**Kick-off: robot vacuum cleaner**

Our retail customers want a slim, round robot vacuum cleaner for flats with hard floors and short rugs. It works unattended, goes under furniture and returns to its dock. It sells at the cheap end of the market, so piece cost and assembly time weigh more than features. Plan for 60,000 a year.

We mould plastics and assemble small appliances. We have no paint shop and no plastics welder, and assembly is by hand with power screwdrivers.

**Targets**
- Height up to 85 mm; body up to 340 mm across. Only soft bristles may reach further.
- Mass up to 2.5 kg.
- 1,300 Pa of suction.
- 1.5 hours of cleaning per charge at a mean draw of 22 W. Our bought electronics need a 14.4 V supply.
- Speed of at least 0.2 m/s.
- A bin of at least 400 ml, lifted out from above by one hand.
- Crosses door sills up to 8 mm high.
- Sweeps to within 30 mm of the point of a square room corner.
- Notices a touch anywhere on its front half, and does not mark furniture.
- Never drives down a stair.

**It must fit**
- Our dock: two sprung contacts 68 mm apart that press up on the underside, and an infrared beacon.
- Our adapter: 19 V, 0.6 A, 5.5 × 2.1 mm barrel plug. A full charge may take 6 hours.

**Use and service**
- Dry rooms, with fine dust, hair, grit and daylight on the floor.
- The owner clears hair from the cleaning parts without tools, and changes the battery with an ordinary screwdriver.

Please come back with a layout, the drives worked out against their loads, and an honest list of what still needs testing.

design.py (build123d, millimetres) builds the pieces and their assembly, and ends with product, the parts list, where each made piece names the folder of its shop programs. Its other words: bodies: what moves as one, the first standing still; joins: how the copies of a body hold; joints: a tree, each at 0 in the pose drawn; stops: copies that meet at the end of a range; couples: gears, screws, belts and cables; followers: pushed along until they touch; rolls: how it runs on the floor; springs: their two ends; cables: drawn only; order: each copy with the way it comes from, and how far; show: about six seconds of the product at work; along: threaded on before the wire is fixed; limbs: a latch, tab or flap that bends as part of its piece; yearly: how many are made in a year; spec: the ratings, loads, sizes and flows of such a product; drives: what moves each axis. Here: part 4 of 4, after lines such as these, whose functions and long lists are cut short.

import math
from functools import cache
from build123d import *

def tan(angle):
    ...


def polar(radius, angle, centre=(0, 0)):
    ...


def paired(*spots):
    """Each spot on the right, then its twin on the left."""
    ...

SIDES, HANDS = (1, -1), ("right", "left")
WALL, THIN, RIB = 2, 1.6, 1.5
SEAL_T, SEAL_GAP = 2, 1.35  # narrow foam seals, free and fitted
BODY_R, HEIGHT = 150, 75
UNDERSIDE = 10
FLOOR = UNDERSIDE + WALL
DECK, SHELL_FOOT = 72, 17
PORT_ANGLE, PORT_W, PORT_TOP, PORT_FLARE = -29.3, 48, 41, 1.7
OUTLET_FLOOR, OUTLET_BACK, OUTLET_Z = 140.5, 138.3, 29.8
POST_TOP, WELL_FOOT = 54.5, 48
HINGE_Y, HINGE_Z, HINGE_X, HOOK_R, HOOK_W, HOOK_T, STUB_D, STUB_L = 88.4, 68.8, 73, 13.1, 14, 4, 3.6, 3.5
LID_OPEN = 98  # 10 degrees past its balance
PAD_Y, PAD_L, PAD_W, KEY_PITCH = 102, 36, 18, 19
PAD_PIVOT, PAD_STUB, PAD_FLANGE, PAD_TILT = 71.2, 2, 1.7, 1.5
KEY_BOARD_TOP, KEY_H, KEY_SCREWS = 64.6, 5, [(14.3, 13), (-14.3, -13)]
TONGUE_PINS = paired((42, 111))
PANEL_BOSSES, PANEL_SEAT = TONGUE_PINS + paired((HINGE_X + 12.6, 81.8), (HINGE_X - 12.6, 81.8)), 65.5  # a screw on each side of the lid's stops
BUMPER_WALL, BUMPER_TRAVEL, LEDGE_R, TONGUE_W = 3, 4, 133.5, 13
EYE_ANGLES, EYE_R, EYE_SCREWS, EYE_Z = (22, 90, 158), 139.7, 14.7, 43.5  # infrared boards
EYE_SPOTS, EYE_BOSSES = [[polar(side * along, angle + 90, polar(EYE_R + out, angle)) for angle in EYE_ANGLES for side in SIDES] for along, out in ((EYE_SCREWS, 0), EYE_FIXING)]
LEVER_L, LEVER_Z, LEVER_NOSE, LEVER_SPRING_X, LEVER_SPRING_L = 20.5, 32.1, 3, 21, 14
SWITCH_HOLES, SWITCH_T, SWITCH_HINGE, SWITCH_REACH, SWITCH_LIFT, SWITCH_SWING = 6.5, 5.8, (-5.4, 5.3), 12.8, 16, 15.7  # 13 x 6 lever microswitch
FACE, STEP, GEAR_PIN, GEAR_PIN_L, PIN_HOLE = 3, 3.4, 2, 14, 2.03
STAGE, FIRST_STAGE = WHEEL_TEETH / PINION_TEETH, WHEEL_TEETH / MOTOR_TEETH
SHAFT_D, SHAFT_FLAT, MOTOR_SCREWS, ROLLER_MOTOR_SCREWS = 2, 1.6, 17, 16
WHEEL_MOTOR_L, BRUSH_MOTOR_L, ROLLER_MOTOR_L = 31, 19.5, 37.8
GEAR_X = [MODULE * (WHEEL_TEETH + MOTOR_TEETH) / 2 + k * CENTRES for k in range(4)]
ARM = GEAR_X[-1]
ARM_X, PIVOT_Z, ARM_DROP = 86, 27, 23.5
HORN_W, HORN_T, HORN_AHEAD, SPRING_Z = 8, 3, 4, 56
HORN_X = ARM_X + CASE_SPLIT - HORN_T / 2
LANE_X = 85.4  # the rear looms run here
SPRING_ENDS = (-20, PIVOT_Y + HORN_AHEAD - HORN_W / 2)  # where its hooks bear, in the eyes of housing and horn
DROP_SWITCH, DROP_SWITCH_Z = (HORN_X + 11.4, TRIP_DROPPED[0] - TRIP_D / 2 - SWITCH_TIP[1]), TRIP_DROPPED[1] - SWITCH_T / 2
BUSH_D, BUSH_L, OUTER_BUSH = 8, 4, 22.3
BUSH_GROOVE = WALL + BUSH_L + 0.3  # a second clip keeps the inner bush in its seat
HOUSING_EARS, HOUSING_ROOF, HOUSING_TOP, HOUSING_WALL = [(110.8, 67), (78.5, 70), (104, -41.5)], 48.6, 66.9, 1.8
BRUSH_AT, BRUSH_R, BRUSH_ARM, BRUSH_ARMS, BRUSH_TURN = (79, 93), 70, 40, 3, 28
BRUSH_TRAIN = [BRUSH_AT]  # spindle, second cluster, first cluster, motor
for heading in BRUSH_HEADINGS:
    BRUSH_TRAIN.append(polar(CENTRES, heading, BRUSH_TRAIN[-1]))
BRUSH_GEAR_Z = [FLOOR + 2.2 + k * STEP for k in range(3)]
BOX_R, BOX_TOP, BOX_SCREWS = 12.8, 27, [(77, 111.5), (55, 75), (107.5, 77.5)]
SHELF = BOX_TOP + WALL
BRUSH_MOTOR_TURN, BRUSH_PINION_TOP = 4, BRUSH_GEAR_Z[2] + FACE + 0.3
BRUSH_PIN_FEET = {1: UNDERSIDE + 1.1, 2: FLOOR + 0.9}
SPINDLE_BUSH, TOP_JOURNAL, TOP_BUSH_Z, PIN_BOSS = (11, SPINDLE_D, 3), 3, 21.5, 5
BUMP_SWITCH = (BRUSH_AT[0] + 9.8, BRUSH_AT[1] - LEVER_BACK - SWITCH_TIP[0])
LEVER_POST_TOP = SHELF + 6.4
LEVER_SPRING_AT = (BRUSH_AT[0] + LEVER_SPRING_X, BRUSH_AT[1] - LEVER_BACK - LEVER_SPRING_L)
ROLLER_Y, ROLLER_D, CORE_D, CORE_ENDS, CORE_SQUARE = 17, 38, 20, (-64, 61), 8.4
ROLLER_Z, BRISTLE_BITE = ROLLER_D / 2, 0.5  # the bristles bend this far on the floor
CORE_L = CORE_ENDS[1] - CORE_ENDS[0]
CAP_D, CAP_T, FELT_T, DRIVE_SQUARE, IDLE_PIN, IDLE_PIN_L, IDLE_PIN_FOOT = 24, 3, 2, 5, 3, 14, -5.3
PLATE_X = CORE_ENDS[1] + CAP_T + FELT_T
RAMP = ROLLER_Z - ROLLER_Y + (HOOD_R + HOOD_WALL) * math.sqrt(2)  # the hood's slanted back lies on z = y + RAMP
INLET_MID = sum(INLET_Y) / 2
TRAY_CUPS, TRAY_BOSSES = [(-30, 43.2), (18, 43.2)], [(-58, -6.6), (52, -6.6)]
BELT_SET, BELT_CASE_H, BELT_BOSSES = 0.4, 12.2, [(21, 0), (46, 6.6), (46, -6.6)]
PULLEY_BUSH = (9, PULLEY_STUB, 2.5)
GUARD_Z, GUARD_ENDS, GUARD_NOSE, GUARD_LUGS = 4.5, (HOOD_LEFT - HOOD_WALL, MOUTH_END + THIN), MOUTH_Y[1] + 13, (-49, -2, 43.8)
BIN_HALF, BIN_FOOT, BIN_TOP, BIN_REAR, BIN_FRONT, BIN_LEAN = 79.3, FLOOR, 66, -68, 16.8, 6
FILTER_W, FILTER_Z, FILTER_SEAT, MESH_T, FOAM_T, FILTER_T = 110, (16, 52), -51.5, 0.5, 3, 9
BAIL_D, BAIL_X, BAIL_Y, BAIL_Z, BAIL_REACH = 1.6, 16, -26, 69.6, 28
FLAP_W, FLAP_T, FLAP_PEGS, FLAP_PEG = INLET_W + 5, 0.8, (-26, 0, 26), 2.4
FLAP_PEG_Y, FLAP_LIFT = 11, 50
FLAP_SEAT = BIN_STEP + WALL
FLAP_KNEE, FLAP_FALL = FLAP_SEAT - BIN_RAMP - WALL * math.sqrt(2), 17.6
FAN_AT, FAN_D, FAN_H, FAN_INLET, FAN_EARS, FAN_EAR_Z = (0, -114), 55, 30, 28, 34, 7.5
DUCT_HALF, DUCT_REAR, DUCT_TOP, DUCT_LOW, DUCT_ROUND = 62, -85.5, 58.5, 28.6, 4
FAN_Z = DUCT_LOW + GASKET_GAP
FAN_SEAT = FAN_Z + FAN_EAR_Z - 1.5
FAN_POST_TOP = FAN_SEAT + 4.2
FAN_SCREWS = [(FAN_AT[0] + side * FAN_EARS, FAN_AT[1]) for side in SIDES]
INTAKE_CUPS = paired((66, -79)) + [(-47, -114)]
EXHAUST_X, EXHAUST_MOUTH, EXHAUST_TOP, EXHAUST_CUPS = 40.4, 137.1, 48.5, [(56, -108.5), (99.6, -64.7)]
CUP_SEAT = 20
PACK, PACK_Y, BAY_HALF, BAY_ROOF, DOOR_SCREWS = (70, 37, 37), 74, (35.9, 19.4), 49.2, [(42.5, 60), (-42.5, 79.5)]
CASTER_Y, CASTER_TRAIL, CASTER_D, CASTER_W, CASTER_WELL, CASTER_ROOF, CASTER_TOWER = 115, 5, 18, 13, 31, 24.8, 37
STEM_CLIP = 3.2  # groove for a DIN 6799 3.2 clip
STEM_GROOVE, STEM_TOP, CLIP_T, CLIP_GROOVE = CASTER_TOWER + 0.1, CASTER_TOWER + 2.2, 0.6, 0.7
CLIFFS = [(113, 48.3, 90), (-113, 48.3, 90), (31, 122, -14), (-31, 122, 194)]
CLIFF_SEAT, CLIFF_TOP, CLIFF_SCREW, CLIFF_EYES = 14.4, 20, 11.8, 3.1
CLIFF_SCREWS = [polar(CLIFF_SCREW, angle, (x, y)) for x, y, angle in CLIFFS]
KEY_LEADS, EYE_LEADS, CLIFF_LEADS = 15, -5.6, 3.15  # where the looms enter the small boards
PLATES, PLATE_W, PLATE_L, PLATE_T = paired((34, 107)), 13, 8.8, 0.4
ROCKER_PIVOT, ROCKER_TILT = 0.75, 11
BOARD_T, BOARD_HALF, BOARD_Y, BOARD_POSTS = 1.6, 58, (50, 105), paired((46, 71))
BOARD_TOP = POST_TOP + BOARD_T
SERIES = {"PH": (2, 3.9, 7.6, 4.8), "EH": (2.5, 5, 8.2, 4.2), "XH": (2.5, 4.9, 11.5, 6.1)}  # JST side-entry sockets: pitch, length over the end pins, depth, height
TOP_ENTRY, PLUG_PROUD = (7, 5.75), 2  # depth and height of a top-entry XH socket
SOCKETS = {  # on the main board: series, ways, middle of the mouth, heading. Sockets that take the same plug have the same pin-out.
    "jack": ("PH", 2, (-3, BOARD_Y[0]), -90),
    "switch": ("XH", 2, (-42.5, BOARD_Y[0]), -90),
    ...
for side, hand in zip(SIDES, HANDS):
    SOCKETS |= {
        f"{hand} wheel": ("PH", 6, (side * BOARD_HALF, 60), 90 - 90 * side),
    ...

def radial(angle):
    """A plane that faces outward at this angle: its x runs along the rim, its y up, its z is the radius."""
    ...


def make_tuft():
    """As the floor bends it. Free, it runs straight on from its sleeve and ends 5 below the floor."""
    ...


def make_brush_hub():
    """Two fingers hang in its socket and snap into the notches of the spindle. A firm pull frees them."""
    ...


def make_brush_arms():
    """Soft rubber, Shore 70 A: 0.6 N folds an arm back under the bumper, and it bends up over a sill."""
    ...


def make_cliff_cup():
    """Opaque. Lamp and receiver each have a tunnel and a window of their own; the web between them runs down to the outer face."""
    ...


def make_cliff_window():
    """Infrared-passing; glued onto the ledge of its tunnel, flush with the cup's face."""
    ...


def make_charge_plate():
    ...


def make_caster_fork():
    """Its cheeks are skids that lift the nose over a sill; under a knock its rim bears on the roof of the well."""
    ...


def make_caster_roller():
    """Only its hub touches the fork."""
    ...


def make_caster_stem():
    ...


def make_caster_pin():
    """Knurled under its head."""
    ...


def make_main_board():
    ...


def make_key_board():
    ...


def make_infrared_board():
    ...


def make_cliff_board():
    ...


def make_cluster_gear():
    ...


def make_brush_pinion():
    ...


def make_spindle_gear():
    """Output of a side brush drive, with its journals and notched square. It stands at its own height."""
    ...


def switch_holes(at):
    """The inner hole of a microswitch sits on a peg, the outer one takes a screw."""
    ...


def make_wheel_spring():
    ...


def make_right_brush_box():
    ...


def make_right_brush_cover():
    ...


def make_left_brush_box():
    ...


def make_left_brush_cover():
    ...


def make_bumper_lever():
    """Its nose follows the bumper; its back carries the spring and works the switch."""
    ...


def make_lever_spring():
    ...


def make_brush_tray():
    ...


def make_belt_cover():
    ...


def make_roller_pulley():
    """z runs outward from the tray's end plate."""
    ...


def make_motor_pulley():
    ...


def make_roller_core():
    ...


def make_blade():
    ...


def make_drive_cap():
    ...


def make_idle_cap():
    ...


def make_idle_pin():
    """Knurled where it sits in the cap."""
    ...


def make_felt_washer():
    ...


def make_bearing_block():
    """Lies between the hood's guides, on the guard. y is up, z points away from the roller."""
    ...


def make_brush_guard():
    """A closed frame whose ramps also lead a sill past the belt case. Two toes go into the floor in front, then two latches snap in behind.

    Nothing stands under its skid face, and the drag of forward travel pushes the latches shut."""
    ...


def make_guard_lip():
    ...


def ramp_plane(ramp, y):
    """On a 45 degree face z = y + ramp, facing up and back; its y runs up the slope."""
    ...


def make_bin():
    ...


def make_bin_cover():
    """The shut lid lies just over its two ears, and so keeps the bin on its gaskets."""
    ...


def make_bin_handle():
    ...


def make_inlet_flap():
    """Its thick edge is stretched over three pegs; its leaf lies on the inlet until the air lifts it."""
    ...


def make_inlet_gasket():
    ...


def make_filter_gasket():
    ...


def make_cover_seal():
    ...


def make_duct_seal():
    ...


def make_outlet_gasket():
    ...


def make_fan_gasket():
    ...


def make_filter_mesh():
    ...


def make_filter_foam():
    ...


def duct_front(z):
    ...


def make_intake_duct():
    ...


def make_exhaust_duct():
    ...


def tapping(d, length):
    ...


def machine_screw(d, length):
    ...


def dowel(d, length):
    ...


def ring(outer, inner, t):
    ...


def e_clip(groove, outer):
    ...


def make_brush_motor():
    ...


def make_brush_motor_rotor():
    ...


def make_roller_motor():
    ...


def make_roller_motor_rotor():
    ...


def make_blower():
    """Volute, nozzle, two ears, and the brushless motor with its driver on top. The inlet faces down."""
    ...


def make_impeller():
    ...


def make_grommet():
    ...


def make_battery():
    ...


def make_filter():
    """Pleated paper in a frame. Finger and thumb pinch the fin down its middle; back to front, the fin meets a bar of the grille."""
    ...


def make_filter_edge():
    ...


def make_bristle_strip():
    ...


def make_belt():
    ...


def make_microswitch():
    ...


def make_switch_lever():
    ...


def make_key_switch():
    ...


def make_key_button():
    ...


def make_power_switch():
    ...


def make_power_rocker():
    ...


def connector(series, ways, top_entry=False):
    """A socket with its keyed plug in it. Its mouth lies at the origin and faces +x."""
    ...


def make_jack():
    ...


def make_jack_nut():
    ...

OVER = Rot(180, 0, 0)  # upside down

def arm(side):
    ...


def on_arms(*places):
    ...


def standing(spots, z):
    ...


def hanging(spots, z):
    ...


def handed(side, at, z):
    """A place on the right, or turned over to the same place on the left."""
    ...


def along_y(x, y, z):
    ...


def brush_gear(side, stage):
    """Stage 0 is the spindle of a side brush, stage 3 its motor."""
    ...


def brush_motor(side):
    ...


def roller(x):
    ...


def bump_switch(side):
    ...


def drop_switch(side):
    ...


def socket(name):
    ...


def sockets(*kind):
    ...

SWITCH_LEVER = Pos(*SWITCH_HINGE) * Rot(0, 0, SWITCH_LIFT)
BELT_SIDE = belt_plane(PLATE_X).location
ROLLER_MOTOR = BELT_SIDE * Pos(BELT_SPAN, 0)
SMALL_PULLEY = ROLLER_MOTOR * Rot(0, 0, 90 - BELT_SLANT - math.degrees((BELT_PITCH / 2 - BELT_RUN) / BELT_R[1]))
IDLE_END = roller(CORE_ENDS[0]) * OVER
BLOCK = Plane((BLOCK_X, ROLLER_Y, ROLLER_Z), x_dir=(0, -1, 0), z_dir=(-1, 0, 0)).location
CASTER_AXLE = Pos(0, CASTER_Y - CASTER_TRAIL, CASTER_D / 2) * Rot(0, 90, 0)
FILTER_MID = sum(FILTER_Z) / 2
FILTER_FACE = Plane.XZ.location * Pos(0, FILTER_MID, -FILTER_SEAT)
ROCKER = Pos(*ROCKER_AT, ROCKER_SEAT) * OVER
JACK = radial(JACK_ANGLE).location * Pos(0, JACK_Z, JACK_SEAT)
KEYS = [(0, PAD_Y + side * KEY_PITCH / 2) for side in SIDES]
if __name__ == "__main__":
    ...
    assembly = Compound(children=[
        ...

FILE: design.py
        *[place * e_clip(STEM_CLIP, 7) for place in on_arms(Pos(ARM, 0, BUSH_GROOVE))],  # Bush clip
        *[place * tapping(2.6, 8) for place in standing(paired(*HOUSING_EARS), PIVOT_Z + WALL)],  # Housing screw
        *[along_y(side * HORN_X, SPRING_ENDS[0], SPRING_Z) * make_wheel_spring() for side in SIDES],  # Wheel spring
        *[drop_switch(side) * make_microswitch() for side in SIDES],  # Drop switch
        *[drop_switch(side) * SWITCH_LEVER * make_switch_lever() for side in SIDES],  # Drop switch lever
        *[place * tapping(2, 10) for place in standing(paired(switch_holes(DROP_SWITCH)[1]), DROP_SWITCH_Z + SWITCH_T)],  # Drop switch screw

        Pos(0, CASTER_Y) * make_caster_fork(),  # Caster fork-1
        Pos(0, CASTER_Y) * make_caster_stem(),  # Caster stem-1
        Pos(0, CASTER_Y, STEM_GROOVE) * e_clip(STEM_CLIP, 7),  # Caster clip-1
        CASTER_AXLE * make_caster_roller(),  # Caster roller-1
        CASTER_AXLE * make_caster_pin(),  # Caster pin-1

        Location() * make_right_brush_box(),  # Right brush box-1
        Location() * make_right_brush_cover(),  # Right brush cover-1
        Location() * make_left_brush_box(),  # Left brush box-1
        Location() * make_left_brush_cover(),  # Left brush cover-1
        *[place * tapping(2.6, 8) for place in standing(paired(*BOX_SCREWS), SHELF)],  # Brush box screw
        *[brush_motor(side) * make_brush_motor() for side in SIDES],  # Brush motor
        *[brush_gear(side, 3) * Pos(0, 0, SHELF) * OVER * make_brush_motor_rotor() for side in SIDES],  # Brush motor rotor
        *[brush_motor(side) * Pos(end * MOTOR_SCREWS / 2, 0, WALL) * machine_screw(2, 4) for side in SIDES for end in SIDES],  # Brush motor screw
        *[brush_gear(side, 3) * Pos(0, 0, BRUSH_PINION_TOP) * OVER * make_brush_pinion() for side in SIDES],  # Brush pinion
        *[brush_gear(side, stage) * Pos(0, 0, BRUSH_GEAR_Z[stage] + FACE) * OVER * make_cluster_gear() for side in SIDES for stage in (2, 1)],  # Brush cluster gear
        *[brush_gear(side, stage) * Pos(0, 0, BRUSH_PIN_FEET[stage]) * dowel(GEAR_PIN, GEAR_PIN_L) for side in SIDES for stage in (2, 1)],  # Brush gear pin
        *[brush_gear(side, 0) * make_spindle_gear() for side in SIDES],  # Spindle gear
        *[place * ring(*SPINDLE_BUSH) for place in standing(paired(BRUSH_AT), BRUSH_GEAR_Z[0] - SPINDLE_BUSH[2])],  # Spindle bush
        *[place * ring(6, TOP_JOURNAL, BUSH_L) for place in standing(paired(BRUSH_AT), TOP_BUSH_Z)],  # Spindle top bush
        *[brush_gear(side, 0) * make_brush_hub() for side in SIDES],  # Brush hub
        *[brush_gear(side, 0) * make_brush_arms() for side in SIDES],  # Brush arms
        *[brush_gear(side, 0) * Rot(0, 0, 360 * k / BRUSH_ARMS) * make_tuft() for side in SIDES for k in range(BRUSH_ARMS)],  # Bristle tuft

        *[handed(side, BRUSH_AT, LEVER_Z) * make_bumper_lever() for side in SIDES],  # Bumper lever
        *[place * ring(9, 3.2, 0.8) for place in standing(paired(BRUSH_AT), LEVER_POST_TOP)],  # Lever washer
        *[place * tapping(2.6, 8) for place in standing(paired(BRUSH_AT), LEVER_POST_TOP + 0.8)],  # Lever screw
        *[along_y(*at, LEVER_Z) * make_lever_spring() for at in paired(LEVER_SPRING_AT)],  # Lever spring
        *[bump_switch(side) * make_microswitch() for side in SIDES],  # Bump switch
        *[bump_switch(side) * SWITCH_LEVER * make_switch_lever() for side in SIDES],  # Bump switch lever
        *[place * tapping(2, 10) for place in standing(paired(switch_holes(BUMP_SWITCH)[1]), SHELF + SWITCH_T)],  # Bump switch screw

        Location() * make_brush_tray(),  # Roller tray-1
        *[place * tapping(2.6, 8) for place in standing(TRAY_CUPS, CUP_SEAT + WALL) + hanging(TRAY_BOSSES, UNDERSIDE)],  # Tray screw
        ROLLER_MOTOR * Rot(0, 0, 90) * make_roller_motor(),  # Roller motor-1
        SMALL_PULLEY * make_roller_motor_rotor(),  # Roller motor rotor-1
        *[ROLLER_MOTOR * Pos(0, side * ROLLER_MOTOR_SCREWS / 2, WALL) * machine_screw(2.5, 5) for side in SIDES],  # Roller motor screw
        SMALL_PULLEY * make_motor_pulley(),  # Motor pulley-1
        roller(PLATE_X) * make_roller_pulley(),  # Roller pulley-1
        BELT_SIDE * make_belt(),  # Belt-1
        BELT_SIDE * Pos(0, 0, 1) * ring(16, 10.7, 5),  # Bearing outer ring-1
        BELT_SIDE * Pos(0, 0, 1) * ring(10.6, 8, 5),  # Bearing inner ring-1
        BELT_SIDE * Pos(0, 0, BELT_CASE_H) * ring(*PULLEY_BUSH),  # Pulley bush-1
        BELT_SIDE * make_belt_cover(),  # Belt cover-1
        *[BELT_SIDE * place * tapping(2.2, 8) for place in standing(BELT_BOSSES, BELT_CASE_H + THIN)],  # Belt cover screw
        roller(CORE_ENDS[0]) * make_roller_core(),  # Roller core-1
        *[roller(CORE_ENDS[0]) * Rot(0, 0, angle) * make_blade() for angle in (0, 180)],  # Roller blade
        *[roller(CORE_ENDS[0]) * Rot(0, 0, angle) * make_bristle_strip() for angle in (90, 270)],  # Bristle strip
        roller(CORE_ENDS[1]) * make_drive_cap(),  # Drive cap-1
        IDLE_END * make_idle_cap(),  # Idle cap-1
        *[end * Pos(0, 0, CAP_T) * make_felt_washer() for end in (roller(CORE_ENDS[1]), IDLE_END)],  # Felt washer
        IDLE_END * Pos(0, 0, IDLE_PIN_FOOT) * make_idle_pin(),  # Idle pin-1
        BLOCK * make_bearing_block(),  # Bearing block-1
        BLOCK * ring(6, IDLE_PIN, BUSH_L),  # Idle bush-1
        Location() * make_brush_guard(),  # Roller guard-1
        Location() * make_guard_lip(),  # Guard lip-1

        Location() * make_bin(),  # Bin-1
        Location() * make_bin_cover(),  # Bin cover-1
        Pos(0, BAIL_Y, BAIL_Z) * make_bin_handle(),  # Bin handle-1
        Location() * make_inlet_flap(),  # Inlet flap-1
        FILTER_FACE * make_filter_mesh(),  # Filter mesh-1
        FILTER_FACE * Pos(0, 0, MESH_T) * make_filter_foam(),  # Filter foam-1
        Location() * make_filter(),  # Pleated filter-1
        Location() * make_filter_edge(),  # Filter edge-1
        Pos(0, 0, BIN_TOP - SEAL_T) * make_cover_seal(),  # Cover seal-1
        Pos(0, 0, FLOOR) * make_duct_seal(),  # Duct seal-1
        radial(PORT_ANGLE).location * Pos(0, OUTLET_Z, OUTLET_BACK - SEAL_T) * make_outlet_gasket(),  # Outlet gasket-1
        ramp_plane(RAMP, INLET_MID).location * make_inlet_gasket(),  # Inlet gasket-1
        Pos(0, duct_front(FILTER_MID), FILTER_MID) * Rot(BIN_LEAN - 90, 0, 0) * make_filter_gasket(),  # Filter gasket-1
        Location() * make_intake_duct(),  # Intake duct-1
        Location() * make_exhaust_duct(),  # Exhaust duct-1
        *[place * tapping(2.6, 8) for place in standing(INTAKE_CUPS + EXHAUST_CUPS, CUP_SEAT + WALL)],  # Duct screw
        Pos(*FAN_AT, DUCT_LOW) * make_fan_gasket(),  # Fan gasket-1
        Pos(*FAN_AT, FAN_Z) * make_blower(),  # Blower-1
        Pos(*FAN_AT, FAN_Z) * make_impeller(),  # Impeller-1
        *[place * make_grommet() for place in standing(FAN_SCREWS, FAN_SEAT)],  # Fan grommet
        *[place * ring(6, 2.7, 0.5) for place in standing(FAN_SCREWS, FAN_POST_TOP)],  # Fan washer
        *[place * tapping(2.2, 8) for place in standing(FAN_SCREWS, FAN_POST_TOP + 0.5)],  # Fan screw

        Pos(0, PACK_Y, FLOOR) * make_battery(),  # Battery-1
        Pos(0, 0, POST_TOP) * make_main_board(),  # Main board-1
        *[place * tapping(2.6, 8) for place in standing(BOARD_POSTS, BOARD_TOP)],  # Board screw
        *[place * connector("PH", 2) for place in sockets("PH", 2)],  # Connector PH2
        *[place * connector("PH", 3) for place in sockets("PH", 3)],  # Connector PH3
        *[place * connector("PH", 4) for place in sockets("PH", 4)],  # Connector PH4
        *[place * connector("PH", 5) for place in sockets("PH", 5)],  # Connector PH5
        *[place * connector("PH", 6) for place in sockets("PH", 6)],  # Connector PH6
        *[place * connector("PH", 9) for place in sockets("PH", 9)],  # Connector PH9
        *[place * connector("EH", 4) for place in sockets("EH", 4)],  # Connector EH4
        *[place * connector("XH", 2) for place in sockets("XH", 2)],  # Connector XH2
        *[place * connector("XH", 3, top_entry=True) for place in sockets("XH", 3)],  # Connector XH3
        *[place * connector("XH", 4) for place in sockets("XH", 4)],  # Connector XH4
        Pos(0, PAD_Y, KEY_BOARD_TOP - BOARD_T) * make_key_board(),  # Key board-1
        *[Pos(0, PAD_Y) * place * tapping(2.2, 6.5) for place in hanging(KEY_SCREWS, KEY_BOARD_TOP - BOARD_T)],  # Key board screw
        *[place * make_key_switch() for place in standing(KEYS, KEY_BOARD_TOP)],  # Key switch
        *[place * make_key_button() for place in standing(KEYS, KEY_BOARD_TOP)],  # Key switch button
        *[Rot(0, 0, angle - 90) * Pos(0, EYE_R, EYE_Z) * make_infrared_board() for angle in EYE_ANGLES],  # Infrared board
        *[place * tapping(2.2, 6.5) for place in hanging(EYE_BOSSES, EYE_Z)],  # Infrared board screw
        *[Pos(x, y) * Rot(0, 0, angle) * make_cliff_cup() for x, y, angle in CLIFFS],  # Cliff cup
        *[Pos(*polar(side * CLIFF_EYES, angle, (x, y))) * make_cliff_window() for x, y, angle in CLIFFS for side in SIDES],  # Cliff window
        *[Pos(x, y, CLIFF_TOP + BOARD_T) * Rot(0, 0, angle) * OVER * make_cliff_board() for x, y, angle in CLIFFS],  # Cliff board
        *[place * tapping(2.2, 6.5) for place in standing(CLIFF_SCREWS, CLIFF_TOP + BOARD_T)],  # Cliff screw
        *[place * make_charge_plate() for place in standing(PLATES, UNDERSIDE)],  # Charge plate
        ROCKER * make_power_switch(),  # Power switch-1
        ROCKER * Pos(0, 0, ROCKER_PIVOT) * Rot(0, -ROCKER_TILT, 0) * make_power_rocker(),  # Power switch rocker-1
        JACK * make_jack(),  # Charge jack-1
        JACK * Pos(0, 0, -WALL - 4) * make_jack_nut(),  # Jack nut-1
    ])


# ---------------------------------------------------------------- product

WHITE, GREY, BLACK, NATURAL = "white plastic", "light grey plastic", "black plastic", "#ece6d4 plastic"
ACETAL = "acetal (POM)"
UP, DOWN, AHEAD, BEHIND, RIGHT, LEFT = [0, 0, 1], [0, 0, -1], [0, 1, 0], [0, -1, 0], [1, 0, 0], [-1, 0, 0]


def made(folder, material, finish, **more):
    return {"folder": folder, "material": material, "finish": finish, **more}


def bought(name, material, finish, grams, **more):
    return {"bought": name, "material": material, "finish": finish, "grams": grams, **more}


def tapped(d, pitch, apart):
    return [{"male": False, "d": d, "pitch": pitch, "from": [side * apart / 2, 0, 0], "to": [side * apart / 2, 0, -4]} for side in SIDES]


def copies(name, first, last=None):
    """Copies 1 to first, or first to last."""
    return [f"{name}-{k}" for k in (range(first, last + 1) if last else range(1, first + 1))]


def share(name, n, count):
    """The copies that belong to side n, where each side has count of them."""
    return copies(name, (n - 1) * count + 1, n * count)


def spot(place, x=0, y=0, z=0):
    return [round(v, 3) for v in (place * Pos(x, y, z)).position]


def way(place, x, y, z):
    return [round(v, 5) for v in (place * Pos(x, y, z)).position - place.position]


def hinge(name, on, at, axis, **more):
    return {"name": name, "type": "hinge", "on": on, "moves": name, "at": list(at), "axis": axis, **more}


def slide(name, on, at, axis, travel, **more):
    return {"name": name, "type": "slide", "on": on, "moves": name, "at": list(at), "axis": axis, "range": [0, travel], **more}


def put(what, direction=None, travel=0, **more):
    step = {"put": [what] if isinstance(what, str) else what, **more}
    return {**step, "from": direction, "travel": travel} if direction else step


def group(name, direction, travel, *steps):
    return [{"group": name, "steps": list(steps)}, put("@" + name, direction, travel)]


WHEEL_MOTOR = "brushed DC motor 370, 12 V, 6000 rpm, 4 W, with Hall encoder"
BRUSH_MOTOR = "brushed DC motor RF-500, 12 V, 5600 rpm, 1.5 W"
ROLLER_MOTOR_NAME = "brushed DC motor 385, 12 V, 5800 rpm, 6 W"
BLOWER = "brushless fan motor with centrifugal impeller, volute and driver, 55 x 30, 14.4 V, 13 W, 18000 rpm, 1300 Pa"
FILTER = "pleated HEPA filter cartridge 107 x 33 x 9 with a grip fin and an edge seal of soft foam, 5 kPa"
MICROSWITCH = "lever microswitch 12.8 x 5.8, 0.8 N, 3 A, operating at 6.8 +-1, solder pins"
KEY_SWITCH = "tactile switch 6 x 6 x 5, surface mount, 1.6 N"
ROCKER_SWITCH = "snap-in rocker switch 15 x 10.5, on-off, 250 V 3 A"
SOCKET_KINDS = sorted({kind[:2] for kind in SOCKETS.values()})
CONNECTORS = [copy for series, ways in SOCKET_KINDS for copy in copies(f"Connector {series}{ways}", len(sockets(series, ways)))]
PACK_CONNECTOR = "Connector XH3-1"
BRONZE = "sintered bronze SINT-A50, oil-soaked", "bronze, brass-coloured"

pieces = {
    "Chassis": made("chassis", "ABS", GREY),
    "Shell": made("shell", "ABS", WHITE),
    "Lid": made("lid", "ABS", WHITE),
    "Front panel": made("front_panel", "ABS", WHITE),
    "Key pad": made("key_pad", "PC", GREY),
    "Bumper": made("bumper", "ABS", WHITE),
    "Sensor window": made("window", "PC", BLACK),
    "Bumper strip": made("bumper_strip", "TPE", "black rubber"),
    "Lower strip": made("lower_strip", "ABS", GREY),
    "Exhaust outlet": made("exhaust_outlet", "ABS", BLACK),
    "Jack holder": made("jack_holder", "ABS", BLACK),
    "Battery door": made("battery_door", "ABS", GREY),
    "Right gear case": made("right_gear_case", "ABS", BLACK),
    "Right gear cover": made("right_gear_cover", "ABS", BLACK),
    "Left gear case": made("left_gear_case", "ABS", BLACK),
    "Left gear cover": made("left_gear_cover", "ABS", BLACK),
    "Right wheel housing": made("right_wheel_housing", "ABS", BLACK),
    "Left wheel housing": made("left_wheel_housing", "ABS", BLACK),
    "Wheel pinion": made("wheel_pinion", ACETAL, NATURAL),
    "Wheel cluster gear": made("cluster_gear", ACETAL, NATURAL),
    "Last cluster gear": made("last_cluster_gear", ACETAL, NATURAL),
    "Axle gear": made("axle_gear", ACETAL, NATURAL),
    "Axle": made("axle", "cold-heading steel C10C", "nickel"),
    "Wheel hub": made("wheel_hub", "ABS", GREY),
    "Tyre": made("tyre", "TPE", "black rubber"),
    "Wheel spring": made("wheel_spring", "stainless steel 304", "stainless steel"),
    "Caster fork": made("caster_fork", ACETAL, BLACK),
    "Caster stem": made("caster_stem", "cold-heading steel C10C", "nickel"),
    "Caster roller": made("caster_roller", "PA6", WHITE),
    "Caster pin": made("caster_pin", "cold-heading steel C10C", "nickel"),
    "Right brush box": made("right_brush_box", "ABS", BLACK),
    "Right brush cover": made("right_brush_cover", "ABS", BLACK),
    "Left brush box": made("left_brush_box", "ABS", BLACK),
    "Left brush cover": made("left_brush_cover", "ABS", BLACK),
    "Brush pinion": made("brush_pinion", ACETAL, NATURAL),
    "Brush cluster gear": made("cluster_gear", ACETAL, NATURAL),
    "Spindle gear": made("spindle_gear", ACETAL, NATURAL),
    "Brush hub": made("brush_hub", "PP", BLACK),
    "Brush arms": made("brush_arms", "TPE", "black rubber"),
    "Bumper lever": made("bumper_lever", ACETAL, NATURAL),
    "Lever spring": made("lever_spring", "stainless steel 304", "stainless steel"),
    "Roller tray": made("brush_tray", "ABS", "dark grey plastic"),
    "Motor pulley": made("motor_pulley", ACETAL, NATURAL),
    "Roller pulley": made("roller_pulley", ACETAL, NATURAL),
    "Belt cover": made("belt_cover", "ABS", "dark grey plastic"),
    "Roller core": made("roller_core", "ABS", "dark grey plastic"),
    "Roller blade": made("blade", "TPE", "grey rubber"),
    "Drive cap": made("drive_cap", ACETAL, NATURAL),
    "Idle cap": made("idle_cap", ACETAL, NATURAL),
    "Idle pin": made("idle_pin", "cold-heading steel C10C", "nickel"),
    "Felt washer": made("felt_washer", "felt", "grey felt"),
    "Bearing block": made("bearing_block", ACETAL, NATURAL),
    "Roller guard": made("brush_guard", "ABS", "dark grey plastic"),
    "Guard lip": made("guard_lip", "rubber EPDM", "black rubber"),
    "Bin": made("bin", "ABS", "clear"),
    "Bin cover": made("bin_cover", "ABS", "clear"),
    "Bin handle": made("bin_handle", "stainless spring steel 301", "stainless steel"),
    "Inlet flap": made("inlet_flap", "silicone", "grey rubber"),
    "Filter mesh": made("filter_mesh", "fabric", "white fabric"),
    "Filter foam": made("filter_foam", "foam", "black foam"),
    "Inlet gasket": made("inlet_gasket", "foam", "black foam"),
    "Filter gasket": made("filter_gasket", "foam", "black foam"),
    "Fan gasket": made("fan_gasket", "foam", "black foam"),
    "Outlet gasket": made("outlet_gasket", "foam", "black foam"),
    "Cover seal": made("cover_seal", "foam", "black foam"),
    "Duct seal": made("duct_seal", "foam", "black foam"),
    "Intake duct": made("intake_duct", "ABS", BLACK),
    "Exhaust duct": made("exhaust_duct", "ABS", BLACK),
    "Cliff cup": made("cliff_cup", "ABS", BLACK),
    "Cliff window": made("cliff_window", "PC", BLACK),
    "Charge plate": made("charge_plate", "brass C260", "nickel", set=True),
    "Main board": made("main_board", "FR4", "green"),
    "Key board": made("key_board", "FR4", "green"),
    "Infrared board": made("infrared_board", "FR4", "green"),
    "Cliff board": made("cliff_board", "FR4", "green"),

    "Wheel motor": bought(WHEEL_MOTOR, "steel", "zinc steel", 52, threads=tapped(3, 0.5, MOTOR_SCREWS)),
    "Wheel motor rotor": bought(WHEEL_MOTOR, "steel", "steel", 3),
    "Brush motor": bought(BRUSH_MOTOR, "steel", "zinc steel", 44.3, threads=tapped(2, 0.4, MOTOR_SCREWS)),
    "Brush motor rotor": bought(BRUSH_MOTOR, "steel", "steel", 0.7),
    "Roller motor": bought(ROLLER_MOTOR_NAME, "steel", "zinc steel", 74, threads=tapped(2.5, 0.45, ROLLER_MOTOR_SCREWS)),
    "Roller motor rotor": bought(ROLLER_MOTOR_NAME, "steel", "steel", 1.5),
    "Blower": bought(BLOWER, "pbt", BLACK, 66),
    "Impeller": bought(BLOWER, "pbt", NATURAL, 9),
    "Battery": bought("lithium-ion battery pack, 4 x 18650, 14.4 V 2.6 Ah, with protection board and thermistor", "steel", "blue plastic", 195),
    "Pleated filter": bought(FILTER, "paper", WHITE, 9),
    "Filter edge": bought(FILTER, "foam", "black foam", 0.2),
    "Bristle tuft": bought("tuft of nylon bristles 0.15, 38 long", "PA6", BLACK, 0.25),
    "Bristle strip": bought("nylon strip brush with T back, 125 long", "PA6", GREY, 2.4),
    "Belt": bought("timing belt round-tooth 2 mm, 4 wide, endless, 130 long, 65 teeth", "rubber", "black rubber", 0.6),
    "Axle bush": bought("sintered bronze bush 4 x 8 x 4", *BRONZE, 1),
    "Outer axle bush": bought("sintered bronze bush 5 x 8 x 4", *BRONZE, 0.8),
    **{name: bought("sintered bronze bush 3 x 6 x 4", *BRONZE, 0.56) for name in ("Idle bush", "Spindle top bush")},
    "Spindle bush": bought("sintered bronze bush 8 x 11 x 3", *BRONZE, 0.9),
    "Pulley bush": bought("sintered bronze bush 6 x 9 x 2.5", *BRONZE, 0.6),
    "Fan grommet": bought("rubber grommet for a 6 mm hole, 6 x 4, 1.5 mm panel", "rubber", "black rubber", 0.23, flexible=True),
    **{f"{name} switch": bought(MICROSWITCH, "pbt", BLACK, 0.5) for name in ("Drop", "Bump")},
    **{f"{name} switch lever": bought(MICROSWITCH, "stainless steel 301", "stainless steel", 0.1) for name in ("Drop", "Bump")},
    "Key switch": bought(KEY_SWITCH, "pa6", BLACK, 0.25),
    "Key switch button": bought(KEY_SWITCH, "pom", "grey plastic", 0.034),
    "Power switch": bought(ROCKER_SWITCH, "pa66", BLACK, 1.4),
    "Power switch rocker": bought(ROCKER_SWITCH, "pa66", BLACK, 0.5),
    **{f"Connector {series}{ways}": bought(f"JST {series} socket with its plug, {ways}-way", "pa66", NATURAL, round(0.06 * SERIES[series][0] * (ways + 1), 2)) for series, ways in SOCKET_KINDS},
    "Lever washer": bought("large or penny washer ISO7093 M3, 9 x 0.8, zinc steel", "steel", "zinc steel", 0.35),
    "Wheel motor screw": bought("countersunk screw ISO 7046 M3 x 5, cross recess", "steel", "zinc steel", 0.33, threads=[{"male": True, "d": 3, "pitch": 0.5, "from": [0, 0, -1.5], "to": [0, 0, -5]}]),
    **{name: {"bought": size} for size, names in {
        "TAPPING 2.6x10": ["Case screw", "Strip screw"],
        "TAPPING 2.6x8": ["Panel screw", "Door screw", "Housing screw", "Brush box screw", "Lever screw", "Tray screw", "Duct screw", "Board screw"],
        "TAPPING 2.2x8": ["Gear case screw", "Belt cover screw", "Fan screw"],
        "TAPPING 2.2x6.5": ["Infrared board screw", "Key board screw", "Cliff screw"],
        "TAPPING 2x10": ["Drop switch screw", "Bump switch screw"],
        "ISO7045 M2.5x5": ["Roller motor screw"],  # all motors' screws are set with thread locker
        "ISO7045 M2x4": ["Brush motor screw"],
        "ISO7089 M2.5": ["Fan washer"],
        "ISO2338 2x14": ["Wheel gear pin", "Brush gear pin"],
        "ISO2338 2x18": ["Last gear pin"],
        "DIN6799 3.2": ["Caster clip", "Bush clip", "Axle clip"],
        "BEARING 688": ["Bearing outer ring", "Bearing inner ring"],
        "MAGNET 10x2": ["Magnet"],
        "JACK 5.5x2.1": ["Charge jack"],
        "ISO4035 M8x1": ["Jack nut"],
    }.items() for name in names},
}

ROLLER_BRUSH = ["Roller core-1", *copies("Roller blade", 2), *copies("Bristle strip", 2), "Drive cap-1", "Idle cap-1", *copies("Felt washer", 2), "Idle pin-1"]
bodies = {
    "frame": ["Chassis-1"],
    "lid": ["Lid-1", "Magnet-1"],
    "key pad": ["Key pad-1"],
    "bumper": ["Bumper-1", "Sensor window-1", "Bumper strip-1", "Lower strip-1", *copies("Infrared board", 3), *copies("Infrared board screw", 6), *copies("Strip screw", 6)],
    "caster": ["Caster fork-1", "Caster stem-1", "Caster clip-1", "Caster pin-1"],
    "caster roller": ["Caster roller-1"],
    "roller": [*ROLLER_BRUSH, "Roller pulley-1", "Bearing inner ring-1"],
    "roller rotor": ["Roller motor rotor-1", "Motor pulley-1"],
    "fan": ["Impeller-1"],
    "bin": ["Bin-1", "Bin cover-1", "Inlet flap-1", "Filter mesh-1", "Filter foam-1", "Pleated filter-1", "Filter edge-1", "Cover seal-1"],
    "bin handle": ["Bin handle-1"],
    "power switch": ["Power switch rocker-1"],
    "start key": ["Key switch button-1"],
    "dock key": ["Key switch button-2"],
}
joints = [
    hinge("lid", "frame", (0, HINGE_Y, HINGE_Z), LEFT, range=[0, LID_OPEN], holds_by="hand"),  # two magnets hold it shut, and it stands open past its balance
    hinge("key pad", "frame", (0, PAD_Y, PAD_PIVOT), LEFT, range=[-PAD_TILT, PAD_TILT]),
    *[slide(name, "frame", (*at, KEY_BOARD_TOP + KEY_H), DOWN, 0.25) for name, at in zip(("start key", "dock key"), KEYS)],
    slide("bumper", "frame", (0, TONGUE_PINS[0][1], DECK - 1), BEHIND, BUMPER_TRAVEL),  # a knock on one side also turns it a little in its slots, and so works one switch only
    hinge("caster", "frame", (0, CASTER_Y, CASTER_ROOF), UP),
    hinge("caster roller", "caster", spot(CASTER_AXLE), LEFT),
    hinge("roller", "frame", (0, ROLLER_Y, ROLLER_Z), LEFT),
    hinge("roller rotor", "frame", spot(ROLLER_MOTOR), LEFT),
    hinge("fan", "frame", (*FAN_AT, FAN_Z), DOWN),
    slide("bin", "frame", (0, BAIL_Y, BIN_TOP), UP, 70, comes_out=True, holds_by="hand", after={"lid": LID_OPEN}),  # it stands between its gaskets, and the shut lid keeps it down
    hinge("bin handle", "bin", (0, BAIL_Y, BAIL_Z), LEFT, range=[0, 180], slack=True, after={"lid": LID_OPEN}),
    hinge("power switch", "frame", spot(ROCKER, z=ROCKER_PIVOT), way(ROCKER, 0, 1, 0), range=[0, 2 * ROCKER_TILT]),
]
joins = [
    ["Magnet-1", "Lid-1", "glue"], ["Magnet-2", "Shell-1", "glue"],
    ["Sensor window-1", "Bumper-1", "glue"], ["Bumper strip-1", "Bumper-1", "snap"],
    ["Caster stem-1", "Caster fork-1", "press"], ["Caster pin-1", "Caster fork-1", "press"],
    ["Motor pulley-1", "Roller motor rotor-1", "press"], ["Bearing outer ring-1", "Roller tray-1", "press"], ["Bearing inner ring-1", "Roller pulley-1", "press"],
    ["Drive cap-1", "Roller core-1", "press"], ["Idle cap-1", "Roller core-1", "press"], ["Idle pin-1", "Idle cap-1", "press"], ["Idle bush-1", "Bearing block-1", "press"],
    ["Pulley bush-1", "Belt cover-1", "press"],
    ["Roller guard-1", "Chassis-1", "snap"], ["Guard lip-1", "Roller guard-1", "glue"],
    ["Bin cover-1", "Bin-1", "snap"],
    ["Inlet flap-1", "Bin-1", "press"], ["Filter edge-1", "Bin-1", "press"],  # stretched over pegs, and squeezed into the pocket; both pull out by hand
    # the foam seals stick by their own adhesive backs
    ["Inlet gasket-1", "Roller tray-1", "glue"], ["Filter gasket-1", "Intake duct-1", "glue"], ["Fan gasket-1", "Intake duct-1", "glue"],
    ["Cover seal-1", "Bin cover-1", "glue"], ["Duct seal-1", "Chassis-1", "glue"], ["Outlet gasket-1", "Exhaust outlet-1", "glue"],
    ["Power switch-1", "Chassis-1", "snap"],
    *[[window, f"Cliff cup-{n}", "glue"] for n in range(1, len(CLIFFS) + 1) for window in share("Cliff window", n, 2)],
    *[[plate, "Chassis-1", "stake"] for plate in copies("Charge plate", 2)],  # its two tabs are folded over
    *[[copy, "Main board-1", "solder"] for copy in CONNECTORS],
    *[[switch, "Key board-1", "solder"] for switch in copies("Key switch", 2)],
]
stops = [
    {"joint": "lid", "at": 0, "between": ["Lid-1", "Shell-1"]},
    {"joint": "lid", "at": LID_OPEN, "between": ["Lid-1", "Front panel-1"]},
    *[{"joint": "bumper", "at": at, "between": ["Bumper-1", "Front panel-1"]} for at in (0, BUMPER_TRAVEL)],
]
couples = [{"follows": "roller rotor", "drive": "roller", "between": ["Motor pulley-1", "Roller pulley-1"], "belt": "Belt-1"}]
followers = [{"joint": name, "between": [button, "Key pad-1"], "toward": -1} for name, button in zip(("start key", "dock key"), copies("Key switch button", 2))]
springs = []
drives = [
    {"joint": "roller", "by": ["Roller motor-1", "Roller motor rotor-1"], "rated": 0.03, "peak": 0.12, "speed": 7200},
    {"joint": "fan", "by": ["Blower-1", "Impeller-1"], "rated": 0.005, "peak": 0.01, "speed": 108000},
]
wheel_steps, brush_steps, side_brush_steps = [], [], []

for n, (side, hand) in enumerate(zip(SIDES, HANDS), 1):
    name, out, inward = hand.capitalize(), [side, 0, 0], [-side, 0, 0]

    # wheel arm: motor, four spur stages, wheel, spring and drop switch
    case, cover, housing = (f"{name} {part}-1" for part in ("gear case", "gear cover", "wheel housing"))
    motor, rotor, pinion_copy, axle, axle_gear, hub, tyre, clip = (f"{part}-{n}" for part in ("Wheel motor", "Wheel motor rotor", "Wheel pinion", "Axle", "Axle gear", "Wheel hub", "Tyre", "Axle clip"))
    clusters, pins = [*share("Wheel cluster gear", n, 2), f"Last cluster gear-{n}"], [*share("Wheel gear pin", n, 2), f"Last gear pin-{n}"]
    bushes = [f"Axle bush-{n}", f"Outer axle bush-{n}"]
    train = [f"{hand} wheel {stage}" for stage in ("rotor", "gear 1", "gear 2", "gear 3")] + [f"{hand} wheel"]
    gears = [pinion_copy, *clusters, axle_gear]
    bodies |= {
        f"{hand} arm": [case, cover, motor, *pins, *bushes, *share("Wheel motor screw", n, 2), *share("Gear case screw", n, 3)],
        train[0]: [rotor, pinion_copy],
        **{stage: [gear] for stage, gear in zip(train[1:], clusters)},
        train[4]: [axle, axle_gear, hub, tyre, clip, f"Bush clip-{n}"],
        f"{hand} drop switch": [f"Drop switch lever-{n}"],
    }
    joints += [
        hinge(f"{hand} arm", "frame", spot(arm(side)), RIGHT, range=[0, ARM_DROP], lifted=True),
        *[hinge(stage, f"{hand} arm", spot(arm(side), x), LEFT) for stage, x in zip(train, [0] + GEAR_X)],
        hinge(f"{hand} drop switch", "frame", spot(drop_switch(side), *SWITCH_HINGE, SWITCH_T / 2), way(drop_switch(side), 0, 0, -1), range=[0, SWITCH_LIFT + 0.5]),
    ]
    joins += [[a, b, "press"] for a, b in [(pinion_copy, rotor), (axle_gear, axle), (bushes[0], case), (bushes[1], cover)]]
    joins += [[tyre, hub, "press"]]  # stretched over the hub, its ridge and its six keys
    stops += [{"joint": f"{hand} arm", "at": at, "between": [part, housing]} for at, part in ((0, case), (ARM_DROP, case))]
    couples += [{"follows": train[k], "drive": train[k + 1], "ratio": -(STAGE if k else FIRST_STAGE), "between": gears[k:k + 2]} for k in (3, 2, 1, 0)]
    followers += [{"joint": f"{hand} drop switch", "between": [f"Drop switch lever-{n}", case], "toward": -1}]
    springs += [{"copy": f"Wheel spring-{n}", "from": ["frame", [side * HORN_X, SPRING_ENDS[0], SPRING_Z]], "to": [f"{hand} arm", [side * HORN_X, SPRING_ENDS[1], SPRING_Z]]}]
    drives += [{"joint": train[4], "by": [motor, rotor], "rated": 0.08, "peak": 0.25, "speed": 480}]
    wheel_steps += [
        *group(f"{hand} wheel arm", UP, 70,
               put(case), put([bushes[0], *pins], out, 25), put([motor, rotor], inward, 15), put(share("Wheel motor screw", n, 2), out, 20),
               *[put(gear, out, 25) for gear in gears[:3]],
               *group(f"{hand} axle", out, 25, put(axle), put(axle_gear, inward, 30), put(f"Bush clip-{n}", way(arm(side), -1, 0, 0), 8), put(gears[3], way(arm(side), -1, 0, 0), 15)),
               *group(f"{hand} gear cover", out, 35, put(cover), put(bushes[1], inward, 25)),
               put(share("Gear case screw", n, 3), inward, 15),
               *group(f"{hand} wheel", out, 25, put(hub), put(tyre, inward, 20)),
               put(clip, way(arm(side), -1, 0, 0), 8)),
        put(housing, UP, 50), put([f"Housing screw-{n + 2 * k}" for k in range(3)], UP, 50),
        put([f"Drop switch-{n}", f"Drop switch lever-{n}"], UP, 20), put(f"Drop switch screw-{n}", UP, 20),
        put(f"Wheel spring-{n}", UP, 20),
    ]

    # side brush: motor, three spur stages, brush; its cover carries the bumper's lever and switch
    box, cover = f"{name} brush box-1", f"{name} brush cover-1"
    motor, rotor, pinion_copy, spindle, hub, lever = (f"{part}-{n}" for part in ("Brush motor", "Brush motor rotor", "Brush pinion", "Spindle gear", "Brush hub", "Bumper lever"))
    clusters, pins, tufts, arms = share("Brush cluster gear", n, 2), share("Brush gear pin", n, 2), share("Bristle tuft", n, BRUSH_ARMS), f"Brush arms-{n}"
    train = [f"{hand} brush {stage}" for stage in ("rotor", "gear 1", "gear 2")] + [f"{hand} brush"]
    gears = [pinion_copy, *clusters, spindle]
    spring_foot = [side * LEVER_SPRING_AT[0], LEVER_SPRING_AT[1], LEVER_Z]
    bodies |= {
        train[0]: [rotor, pinion_copy],
        **{stage: [gear] for stage, gear in zip(train[1:], clusters)},
        train[3]: [spindle, hub, arms, *tufts],
        f"{hand} lever": [lever],
        f"{hand} bump switch": [f"Bump switch lever-{n}"],
    }
    joints += [
        *[hinge(stage, "frame", (side * x, y, BOX_TOP), [0, 0, side]) for stage, (x, y) in zip(train, reversed(BRUSH_TRAIN))],
        hinge(f"{hand} lever", "frame", (side * BRUSH_AT[0], BRUSH_AT[1], LEVER_Z), [0, 0, -side], range=[0, 11.5]),
        hinge(f"{hand} bump switch", "frame", spot(bump_switch(side), *SWITCH_HINGE, SWITCH_T / 2), way(bump_switch(side), 0, 0, -1), range=[0, SWITCH_LIFT + 0.5]),
    ]
    joins += [[a, b, "press"] for a, b in [(pinion_copy, rotor), (f"Spindle bush-{n}", box), (f"Spindle top bush-{n}", cover)]] + [[arms, insert, "overmould"] for insert in (hub, *tufts)] + [[hub, spindle, "snap"]]
    couples += [{"follows": train[k], "drive": train[k + 1], "ratio": -STAGE, "between": gears[k:k + 2]} for k in (2, 1, 0)]
    followers += [{"joint": f"{hand} lever", "between": [lever, "Bumper-1"], "toward": -1}, {"joint": f"{hand} bump switch", "between": [f"Bump switch lever-{n}", lever], "toward": -1}]
    springs += [{"copy": f"Lever spring-{n}", "from": ["frame", spring_foot], "to": [f"{hand} lever", [spring_foot[0], spring_foot[1] + LEVER_SPRING_L, LEVER_Z]]}]
    drives += [{"joint": train[3], "by": [motor, rotor], "rated": 0.02, "peak": 0.1, "speed": 900}]
    brush_steps += [
        put(box, UP, 50), put([f"Spindle bush-{n}", *pins], UP, 30), *[put(gear, UP, 40) for gear in gears[:0:-1]],
        *group(f"{hand} brush cover", UP, 40, put(cover), put(f"Spindle top bush-{n}", DOWN, 15), put([motor, rotor], UP, 15), put(share("Brush motor screw", n, 2), DOWN, 15), put(pinion_copy, DOWN, 15)),
        put([f"Brush box screw-{n + 2 * k}" for k in range(3)], UP, 40),
        put([f"Bump switch-{n}", f"Bump switch lever-{n}"], UP, 30), put(f"Bump switch screw-{n}", UP, 30),
        put(lever, UP, 30), put(f"Lever spring-{n}", UP, 30), put(f"Lever washer-{n}", UP, 30), put(f"Lever screw-{n}", UP, 30),
    ]
    side_brush_steps += [*group(f"{hand} brush", DOWN, 20, put([hub, *tufts]), put(arms, UP, 20))]  # the arms are moulded over hub and tufts

order = [
    put("Chassis-1"),
    put(copies("Charge plate", 2), DOWN, 15),
    put(["Power switch-1", "Power switch rocker-1"], DOWN, 30),
    put(copies("Cliff cup", 4), UP, 50), put(copies("Cliff window", 8), UP, 50), put(copies("Cliff board", 4), UP, 50), put(copies("Cliff screw", 4), UP, 50),
    *group("caster", DOWN, 35, put("Caster fork-1"), put("Caster stem-1", DOWN, 35), put("Caster roller-1", DOWN, 20), put("Caster pin-1", RIGHT, 25)),
    put("Caster clip-1", LEFT, 10),
    *wheel_steps,
    *group("roller tray", UP, 70,
           put("Roller tray-1"), put(["Bearing outer ring-1", "Bearing inner ring-1"], RIGHT, 20), put(["Roller motor-1", "Roller motor rotor-1"], LEFT, 20),
           put(copies("Roller motor screw", 2), RIGHT, 20), put(["Roller pulley-1", "Motor pulley-1"], RIGHT, 25), put("Belt-1", RIGHT, 15),
           *group("belt cover", RIGHT, 15, put("Belt cover-1"), put("Pulley bush-1", LEFT, 10)),
           put(copies("Belt cover screw", 3), RIGHT, 15), put("Inlet gasket-1", [0, -1, 1], 15)),
    put(copies("Tray screw", 2), UP, 50), put(copies("Tray screw", 3, 4), DOWN, 20),
    *brush_steps,
    put("Duct seal-1", UP, 50),
    *group("intake duct", UP, 60, put("Intake duct-1"), put("Filter gasket-1", AHEAD, 15), put("Fan gasket-1", UP, 40)),
    put(copies("Duct screw", 3), UP, 50),
    *group("blower", UP, 50, put(["Blower-1", "Impeller-1"]), put(copies("Fan grommet", 2), UP, 15)),
    put(copies("Fan washer", 2), UP, 30), put(copies("Fan screw", 2), UP, 30),
    put("Exhaust duct-1", UP, 60), put(copies("Duct screw", 4, 5), UP, 50),
    *group("exhaust outlet", UP, 50, put("Exhaust outlet-1"), put("Outlet gasket-1", way(radial(PORT_ANGLE).location, 0, 0, -1), 10)),
    *group("jack", UP, 50, put("Jack holder-1"), put("Charge jack-1", way(JACK, 0, 0, 1), 20), put("Jack nut-1", way(JACK, 0, 0, -1), 15)),
    *group("main board", UP, 30, put("Main board-1"), put([copy for copy in CONNECTORS if copy != PACK_CONNECTOR], UP, 10), put(PACK_CONNECTOR, DOWN, 10)),
    put(copies("Board screw", 2), UP, 30),
    *group("bin", UP, 70,
           put("Bin-1"), put("Inlet flap-1", UP, 50), put("Filter mesh-1", BEHIND, 25), put("Filter foam-1", BEHIND, 25), put(["Pleated filter-1", "Filter edge-1"], BEHIND, 25),
           *group("bin cover", UP, 25, put("Bin cover-1"), put("Cover seal-1", DOWN, 25), put("Bin handle-1", in_place="opened"))),
    *group("top", UP, 80,
           put("Shell-1"), put("Magnet-2", UP, 15), put("Key pad-1", UP, 15),
           *group("bumper", UP, 75, put("Bumper-1"), put("Sensor window-1", AHEAD, 130), put("Bumper strip-1", AHEAD, 130),
                  put(copies("Infrared board", 3), DOWN, 45), put(copies("Infrared board screw", 6), DOWN, 45)),
           *group("lid", UP, 25, put("Lid-1"), put("Magnet-1", DOWN, 15)),
           put("Front panel-1", UP, 20), put(copies("Panel screw", len(PANEL_BOSSES)), DOWN, 60),
           *group("key board", DOWN, 60, put("Key board-1"), put(copies("Key switch", 2) + copies("Key switch button", 2), UP, 10)),
           put(copies("Key board screw", 2), DOWN, 60)),
    put(copies("Case screw", 6), DOWN, 60),
    put("Lower strip-1", DOWN, 45), put(copies("Strip screw", 6), DOWN, 50),
    put("Battery-1", DOWN, 50), put("Battery door-1", DOWN, 15), put(copies("Door screw", 2), DOWN, 20),
    {"group": "roller", "steps": [
        put("Roller core-1"), put(copies("Roller blade", 2) + copies("Bristle strip", 2), RIGHT, CORE_L + 5), put("Drive cap-1", RIGHT, 15), put("Idle cap-1", LEFT, 15),
        put("Idle pin-1", LEFT, 20), put("Felt washer-1", RIGHT, 10), put("Felt washer-2", LEFT, 15),
        *group("bearing block", LEFT, 10, put("Bearing block-1"), put("Idle bush-1", RIGHT, 10))]},
    put("@roller", path=[[-6, 0, 0], [0, 0, -50]]),
    {"group": "guard", "steps": [put("Roller guard-1"), put("Guard lip-1", DOWN, 10)]},
    put("@guard", turn={"at": [0, GUARD_NOSE, UNDERSIDE], "axis": RIGHT, "angle": 14}, path=[[0, -2.4, -0.6], [0, 0, -20]]),  # toes first, then swung shut
    *side_brush_steps,
]


def wire(d, colour, points, ends_on):
    """A core that runs round its corners at a radius of 3.3 diameters. Its last bend moves with ends_on."""
    runs = [(b - a).normalized() for a, b in zip(points, points[1:])]
    through = [("frame", points[0], runs[0])]
    for corner, before, after in zip(points[1:], runs, runs[1:]):
        reach = 3.3 * d * tan(before.get_angle(after) / 2)
        through += [("frame", corner - before * reach, before), (ends_on if corner is points[-2] else "frame", corner + after * reach, after)]
    through += [(ends_on, points[-1], runs[-1])]
    return {"d": d, "finish": f"{colour} rubber", "through": [[body, [round(v, 2) for v in at], [round(v, 3) for v in heading]] for body, at, heading in through]}


def loom(d, name, offset, corners, end, spread, ends_on="frame"):
    """The feed and return cores from a plug of the main board to two terminals, which lie at end +- spread."""
    start, pitch = Vector(spot(socket(name), PLUG_PROUD, offset, 2.4)), Vector(way(socket(name), 0, 1, 0))
    cores = []
    for sign, colour in zip(SIDES, ("red", "black")):
        shifts = [pitch * sign] * len(corners) + [Vector(spread) * sign] * 2
        cores.append(wire(d, colour, [Vector(at) + shift for at, shift in zip([start, *corners, end], shifts)], ends_on))
    return cores


# Supply rails
#   14.4 V, 3 A: pack (own protection and thermistor) -> battery loom -> fuse F1 -> switch loom -> rocker switch -> main board
#   19 V, 0.6 A: charge plates or jack -> their looms -> diodes D1, D2 -> step-down charger -> rocker switch -> fuse F1 -> pack
#   3.3 V, 0.3 A from the step-down converter: controller, gyroscope, encoders, sensors, keys. The pack feeds it through D8, plates and jack
#   through D9, so the controller starts on the charger alone and wakes a pack whose protection has opened.
# Loads and inputs, all on the main board
#   wheel motors, 0.9 A stalled: an H-bridge each, limited to 0.33 A; encoders and drop switches: inputs; all through the wheel looms
#   side brush motors, 0.4 A stalled, and roller motor, 1.8 A stalled: a low-side MOSFET and a shunt each, through the brush and roller looms;
#   the controller holds a side brush to 0.18 A, which is its peak of 0.1 N m, and stops it after two seconds there
#   blower, 0.9 A: its own driver, with speed command and speed signal, through the fan loom
#   bump switches: inputs, through the brush looms; cliff boards, infrared boards and keys: inputs, through their own looms
#   cliff and wall lamps: a low-side MOSFET for each set. Only the difference between lamp on and lamp off counts, so a sensor that daylight blinds reads as a drop.
#   The 12 V motors are pulsed down from the pack's voltage. The rocker switch cuts the pack from all drives; there is no brake and no stop button.
LOOM_Z = BOARD_TOP + 2.4
SENSOR_PAD_R, SENSOR_PAD_Z, CLIFF_PAD_Z = EYE_R + EYE_LEADS, EYE_Z + BOARD_T, CLIFF_TOP + BOARD_T
cables = [
    *loom(1.6, "battery", 0, [(-15, 52.9, 28), (-25, 44, 28), (-25, 44, 44.5)], (-25, 56.7, 44.5), (-1, 0, 0)),  # its loop lets the pack come out first
    *loom(1.6, "switch", 0, [(-42.5, 34, LOOM_Z), (-LANE_X, 31, 53), (-LANE_X, -60, 53), (*spot(ROCKER, 2.5)[:2], 53)], spot(ROCKER, 2.5, 0, -16.5), (2.5, 0, 0)),
    *loom(1.2, "jack", 0, [(-3, 24, LOOM_Z), (-LANE_X, 24.5, 56), (-LANE_X, -48, 56), spot(JACK, z=-26)], spot(JACK, z=-13), way(JACK, 2, 0, 0)),
    *loom(1.2, "fan", 0, [(-29.5, 29, LOOM_Z), (-LANE_X, 28, 59), (-LANE_X, -94, 59), (-40, FAN_AT[1], 55)], (-17, FAN_AT[1], 55), (0, 1, 0)),
    *loom(1.4, "roller", -1, [(9, 42, LOOM_Z), (14, *spot(ROLLER_MOTOR)[1:])], spot(ROLLER_MOTOR, z=-ROLLER_MOTOR_L - 4), way(ROLLER_MOTOR, 0, 27.7 / 3, 0)),
    *loom(1.2, "plates", 0, [(-30, 114, LOOM_Z), (-30, 114, 50), (0, 111.5, 44)], (0, 111.5, FLOOR + PLATE_T), (-PLATES[0][0], 0, 0)),
    # loops in the next two let the top be lifted and unplugged
    *loom(1, "keys", 0, [(32, 117, LOOM_Z), (22, 117, LOOM_Z), (22, 117, 31), (11, 117, 31), (11, 117, 54), (0, PAD_Y + KEY_LEADS, 54)], (0, PAD_Y + KEY_LEADS, KEY_BOARD_TOP - BOARD_T), (2, 0, 0)),
    *loom(1, "bumper", 0, [(0, 112, LOOM_Z), (-12, 121, 54), (-12, 122, 31), (-3, 125, 31), (-3, 125, 53), (0, SENSOR_PAD_R, 53)], (0, SENSOR_PAD_R, SENSOR_PAD_Z), (-2, 0, 0), "bumper"),
]
for side, hand, eye, cliff, front in zip(SIDES, HANDS, EYE_ANGLES[::2], CLIFFS, CLIFFS[2:]):
    encoder = spot(arm(side), y=-side * 10.2, z=-WHEEL_MOTOR_L - 5.8)
    drop, bump = spot(drop_switch(side) * Pos(0, -4.5, SWITCH_T / 2 - side * 0.6)), spot(bump_switch(side), y=-5, z=SWITCH_T / 2)
    tabs, pad, chute = spot(brush_motor(side), z=-BRUSH_MOTOR_L - 2.5), polar(SENSOR_PAD_R, eye), side * (BOARD_HALF + 6.3)
    cables += [
        *loom(1.2, f"{hand} wheel", -4, [(side * 67, 60 - 4 * side, LOOM_Z), (side * 67, 56, 46), (encoder[0], encoder[1] + 0.9, 46)], encoder, (0, 2 * side, 0), f"{hand} arm"),
        *loom(1, f"{hand} wheel", 4, [(side * 72, 60 + 4 * side, LOOM_Z), (side * 80, 67, LOOM_Z), (side * 103, 69, LOOM_Z), (side * 108, 56, 60), (side * 105, 46, 66), (*drop[:2], 66)], drop, (5.08, 0, 0)),
        *loom(1, f"{hand} brush", 2.5, [(chute + side, 75 + 2.5 * side, LOOM_Z), (chute - 3 * side, 75 + 2.5 * side, 50), (side * 52, 96, tabs[2])], tabs, way(brush_motor(side), 32 / 3, 0, 0)),  # inboard of the lid's necks
        *loom(1, f"{hand} brush", -2.5, [(chute, 75 - 2.5 * side, LOOM_Z), (chute, 74, 45), (bump[0], 74, 45), (bump[0], 73.3, bump[2])], bump, (5.08, 0, 0)),
        *loom(1, f"{hand} side cliff", 0, [(chute, 88, LOOM_Z), (chute, 85, 44), (side * 110, 78, 41), (*cliff[:2], 38)], (*cliff[:2], CLIFF_PAD_Z), (*polar(CLIFF_LEADS, cliff[2] - 90), 0)),
        *loom(1, f"{hand} front cliff", 0, [(side * 46, 113, LOOM_Z), (*front[:2], 55)], (*front[:2], CLIFF_PAD_Z), (*polar(CLIFF_LEADS, front[2] - 90), 0)),
        *loom(1, "bumper", -6 * side, [(side * 6, 124, LOOM_Z), (side * 45, 121, 56), (side * 85, 98, 54), (side * 112, 66, 54), (*pad, 54)], (*pad, SENSOR_PAD_Z), (*polar(2, eye + 90), 0), "bumper"),
    ]

product = {
    "name": "Robot vacuum cleaner",
    "yearly": 60000,
    "pieces": pieces,
    "bodies": bodies,
    "joins": joins,
    "joints": joints,
    "stops": stops,
    "couples": couples,
    "followers": followers,
    "springs": springs,
    "drives": drives,
    "limbs": [{"name": "inlet flap", "of": "Inlet flap-1", "box": [[-FLAP_W, -20, 20], [FLAP_W, FLAP_KNEE - 1.5, 50]], "at": [0, FLAP_KNEE - 1.5, FLAP_SEAT - 0.9], "axis": LEFT, "range": [0, FLAP_LIFT]}],
    "rolls": {"along": AHEAD, "wheels": [["right wheel", "Tyre-1"], ["left wheel", "Tyre-2"], ["caster roller", "Caster roller-1"]]},
    "cables": cables,
    "order": order,
    "show": [
        {"move": {"key pad": PAD_TILT}, "seconds": 0.3},
        {"move": {"key pad": 0}, "seconds": 0.2},
        {"move": {"roll": 400, "right brush": 720, "left brush": 720, "roller": 2880, "fan": 5400}, "seconds": 2.2, "steady": True},
        {"move": {"bumper": BUMPER_TRAVEL}, "seconds": 0.2},
        {"move": {"bumper": 0, "roll": 300, "right brush": 1080, "left brush": 1080, "roller": 3960, "fan": 7200}, "seconds": 0.8},
        {"move": {"lid": LID_OPEN}, "seconds": 1},
        {"move": {"bin handle": 90}, "seconds": 0.4},
        {"move": {"bin": 70}, "seconds": 1},
    ],
    "spec": {
        "size": [None, None, HEIGHT],
        "grams": 2200,
        "volts": 14.4,
        "watts": 22,
        "run_hours": 1.5,
        "flows": [{"of": "air", "bar": 0.013, "in": [0, 4, 7.5], "out": spot(radial(PORT_ANGLE).location, 0, 30, 144), "open": {"inlet flap": FLAP_LIFT}, "bore": 2.5}],  # the bore is that of one slot of the outlet, which has ten
    },
}
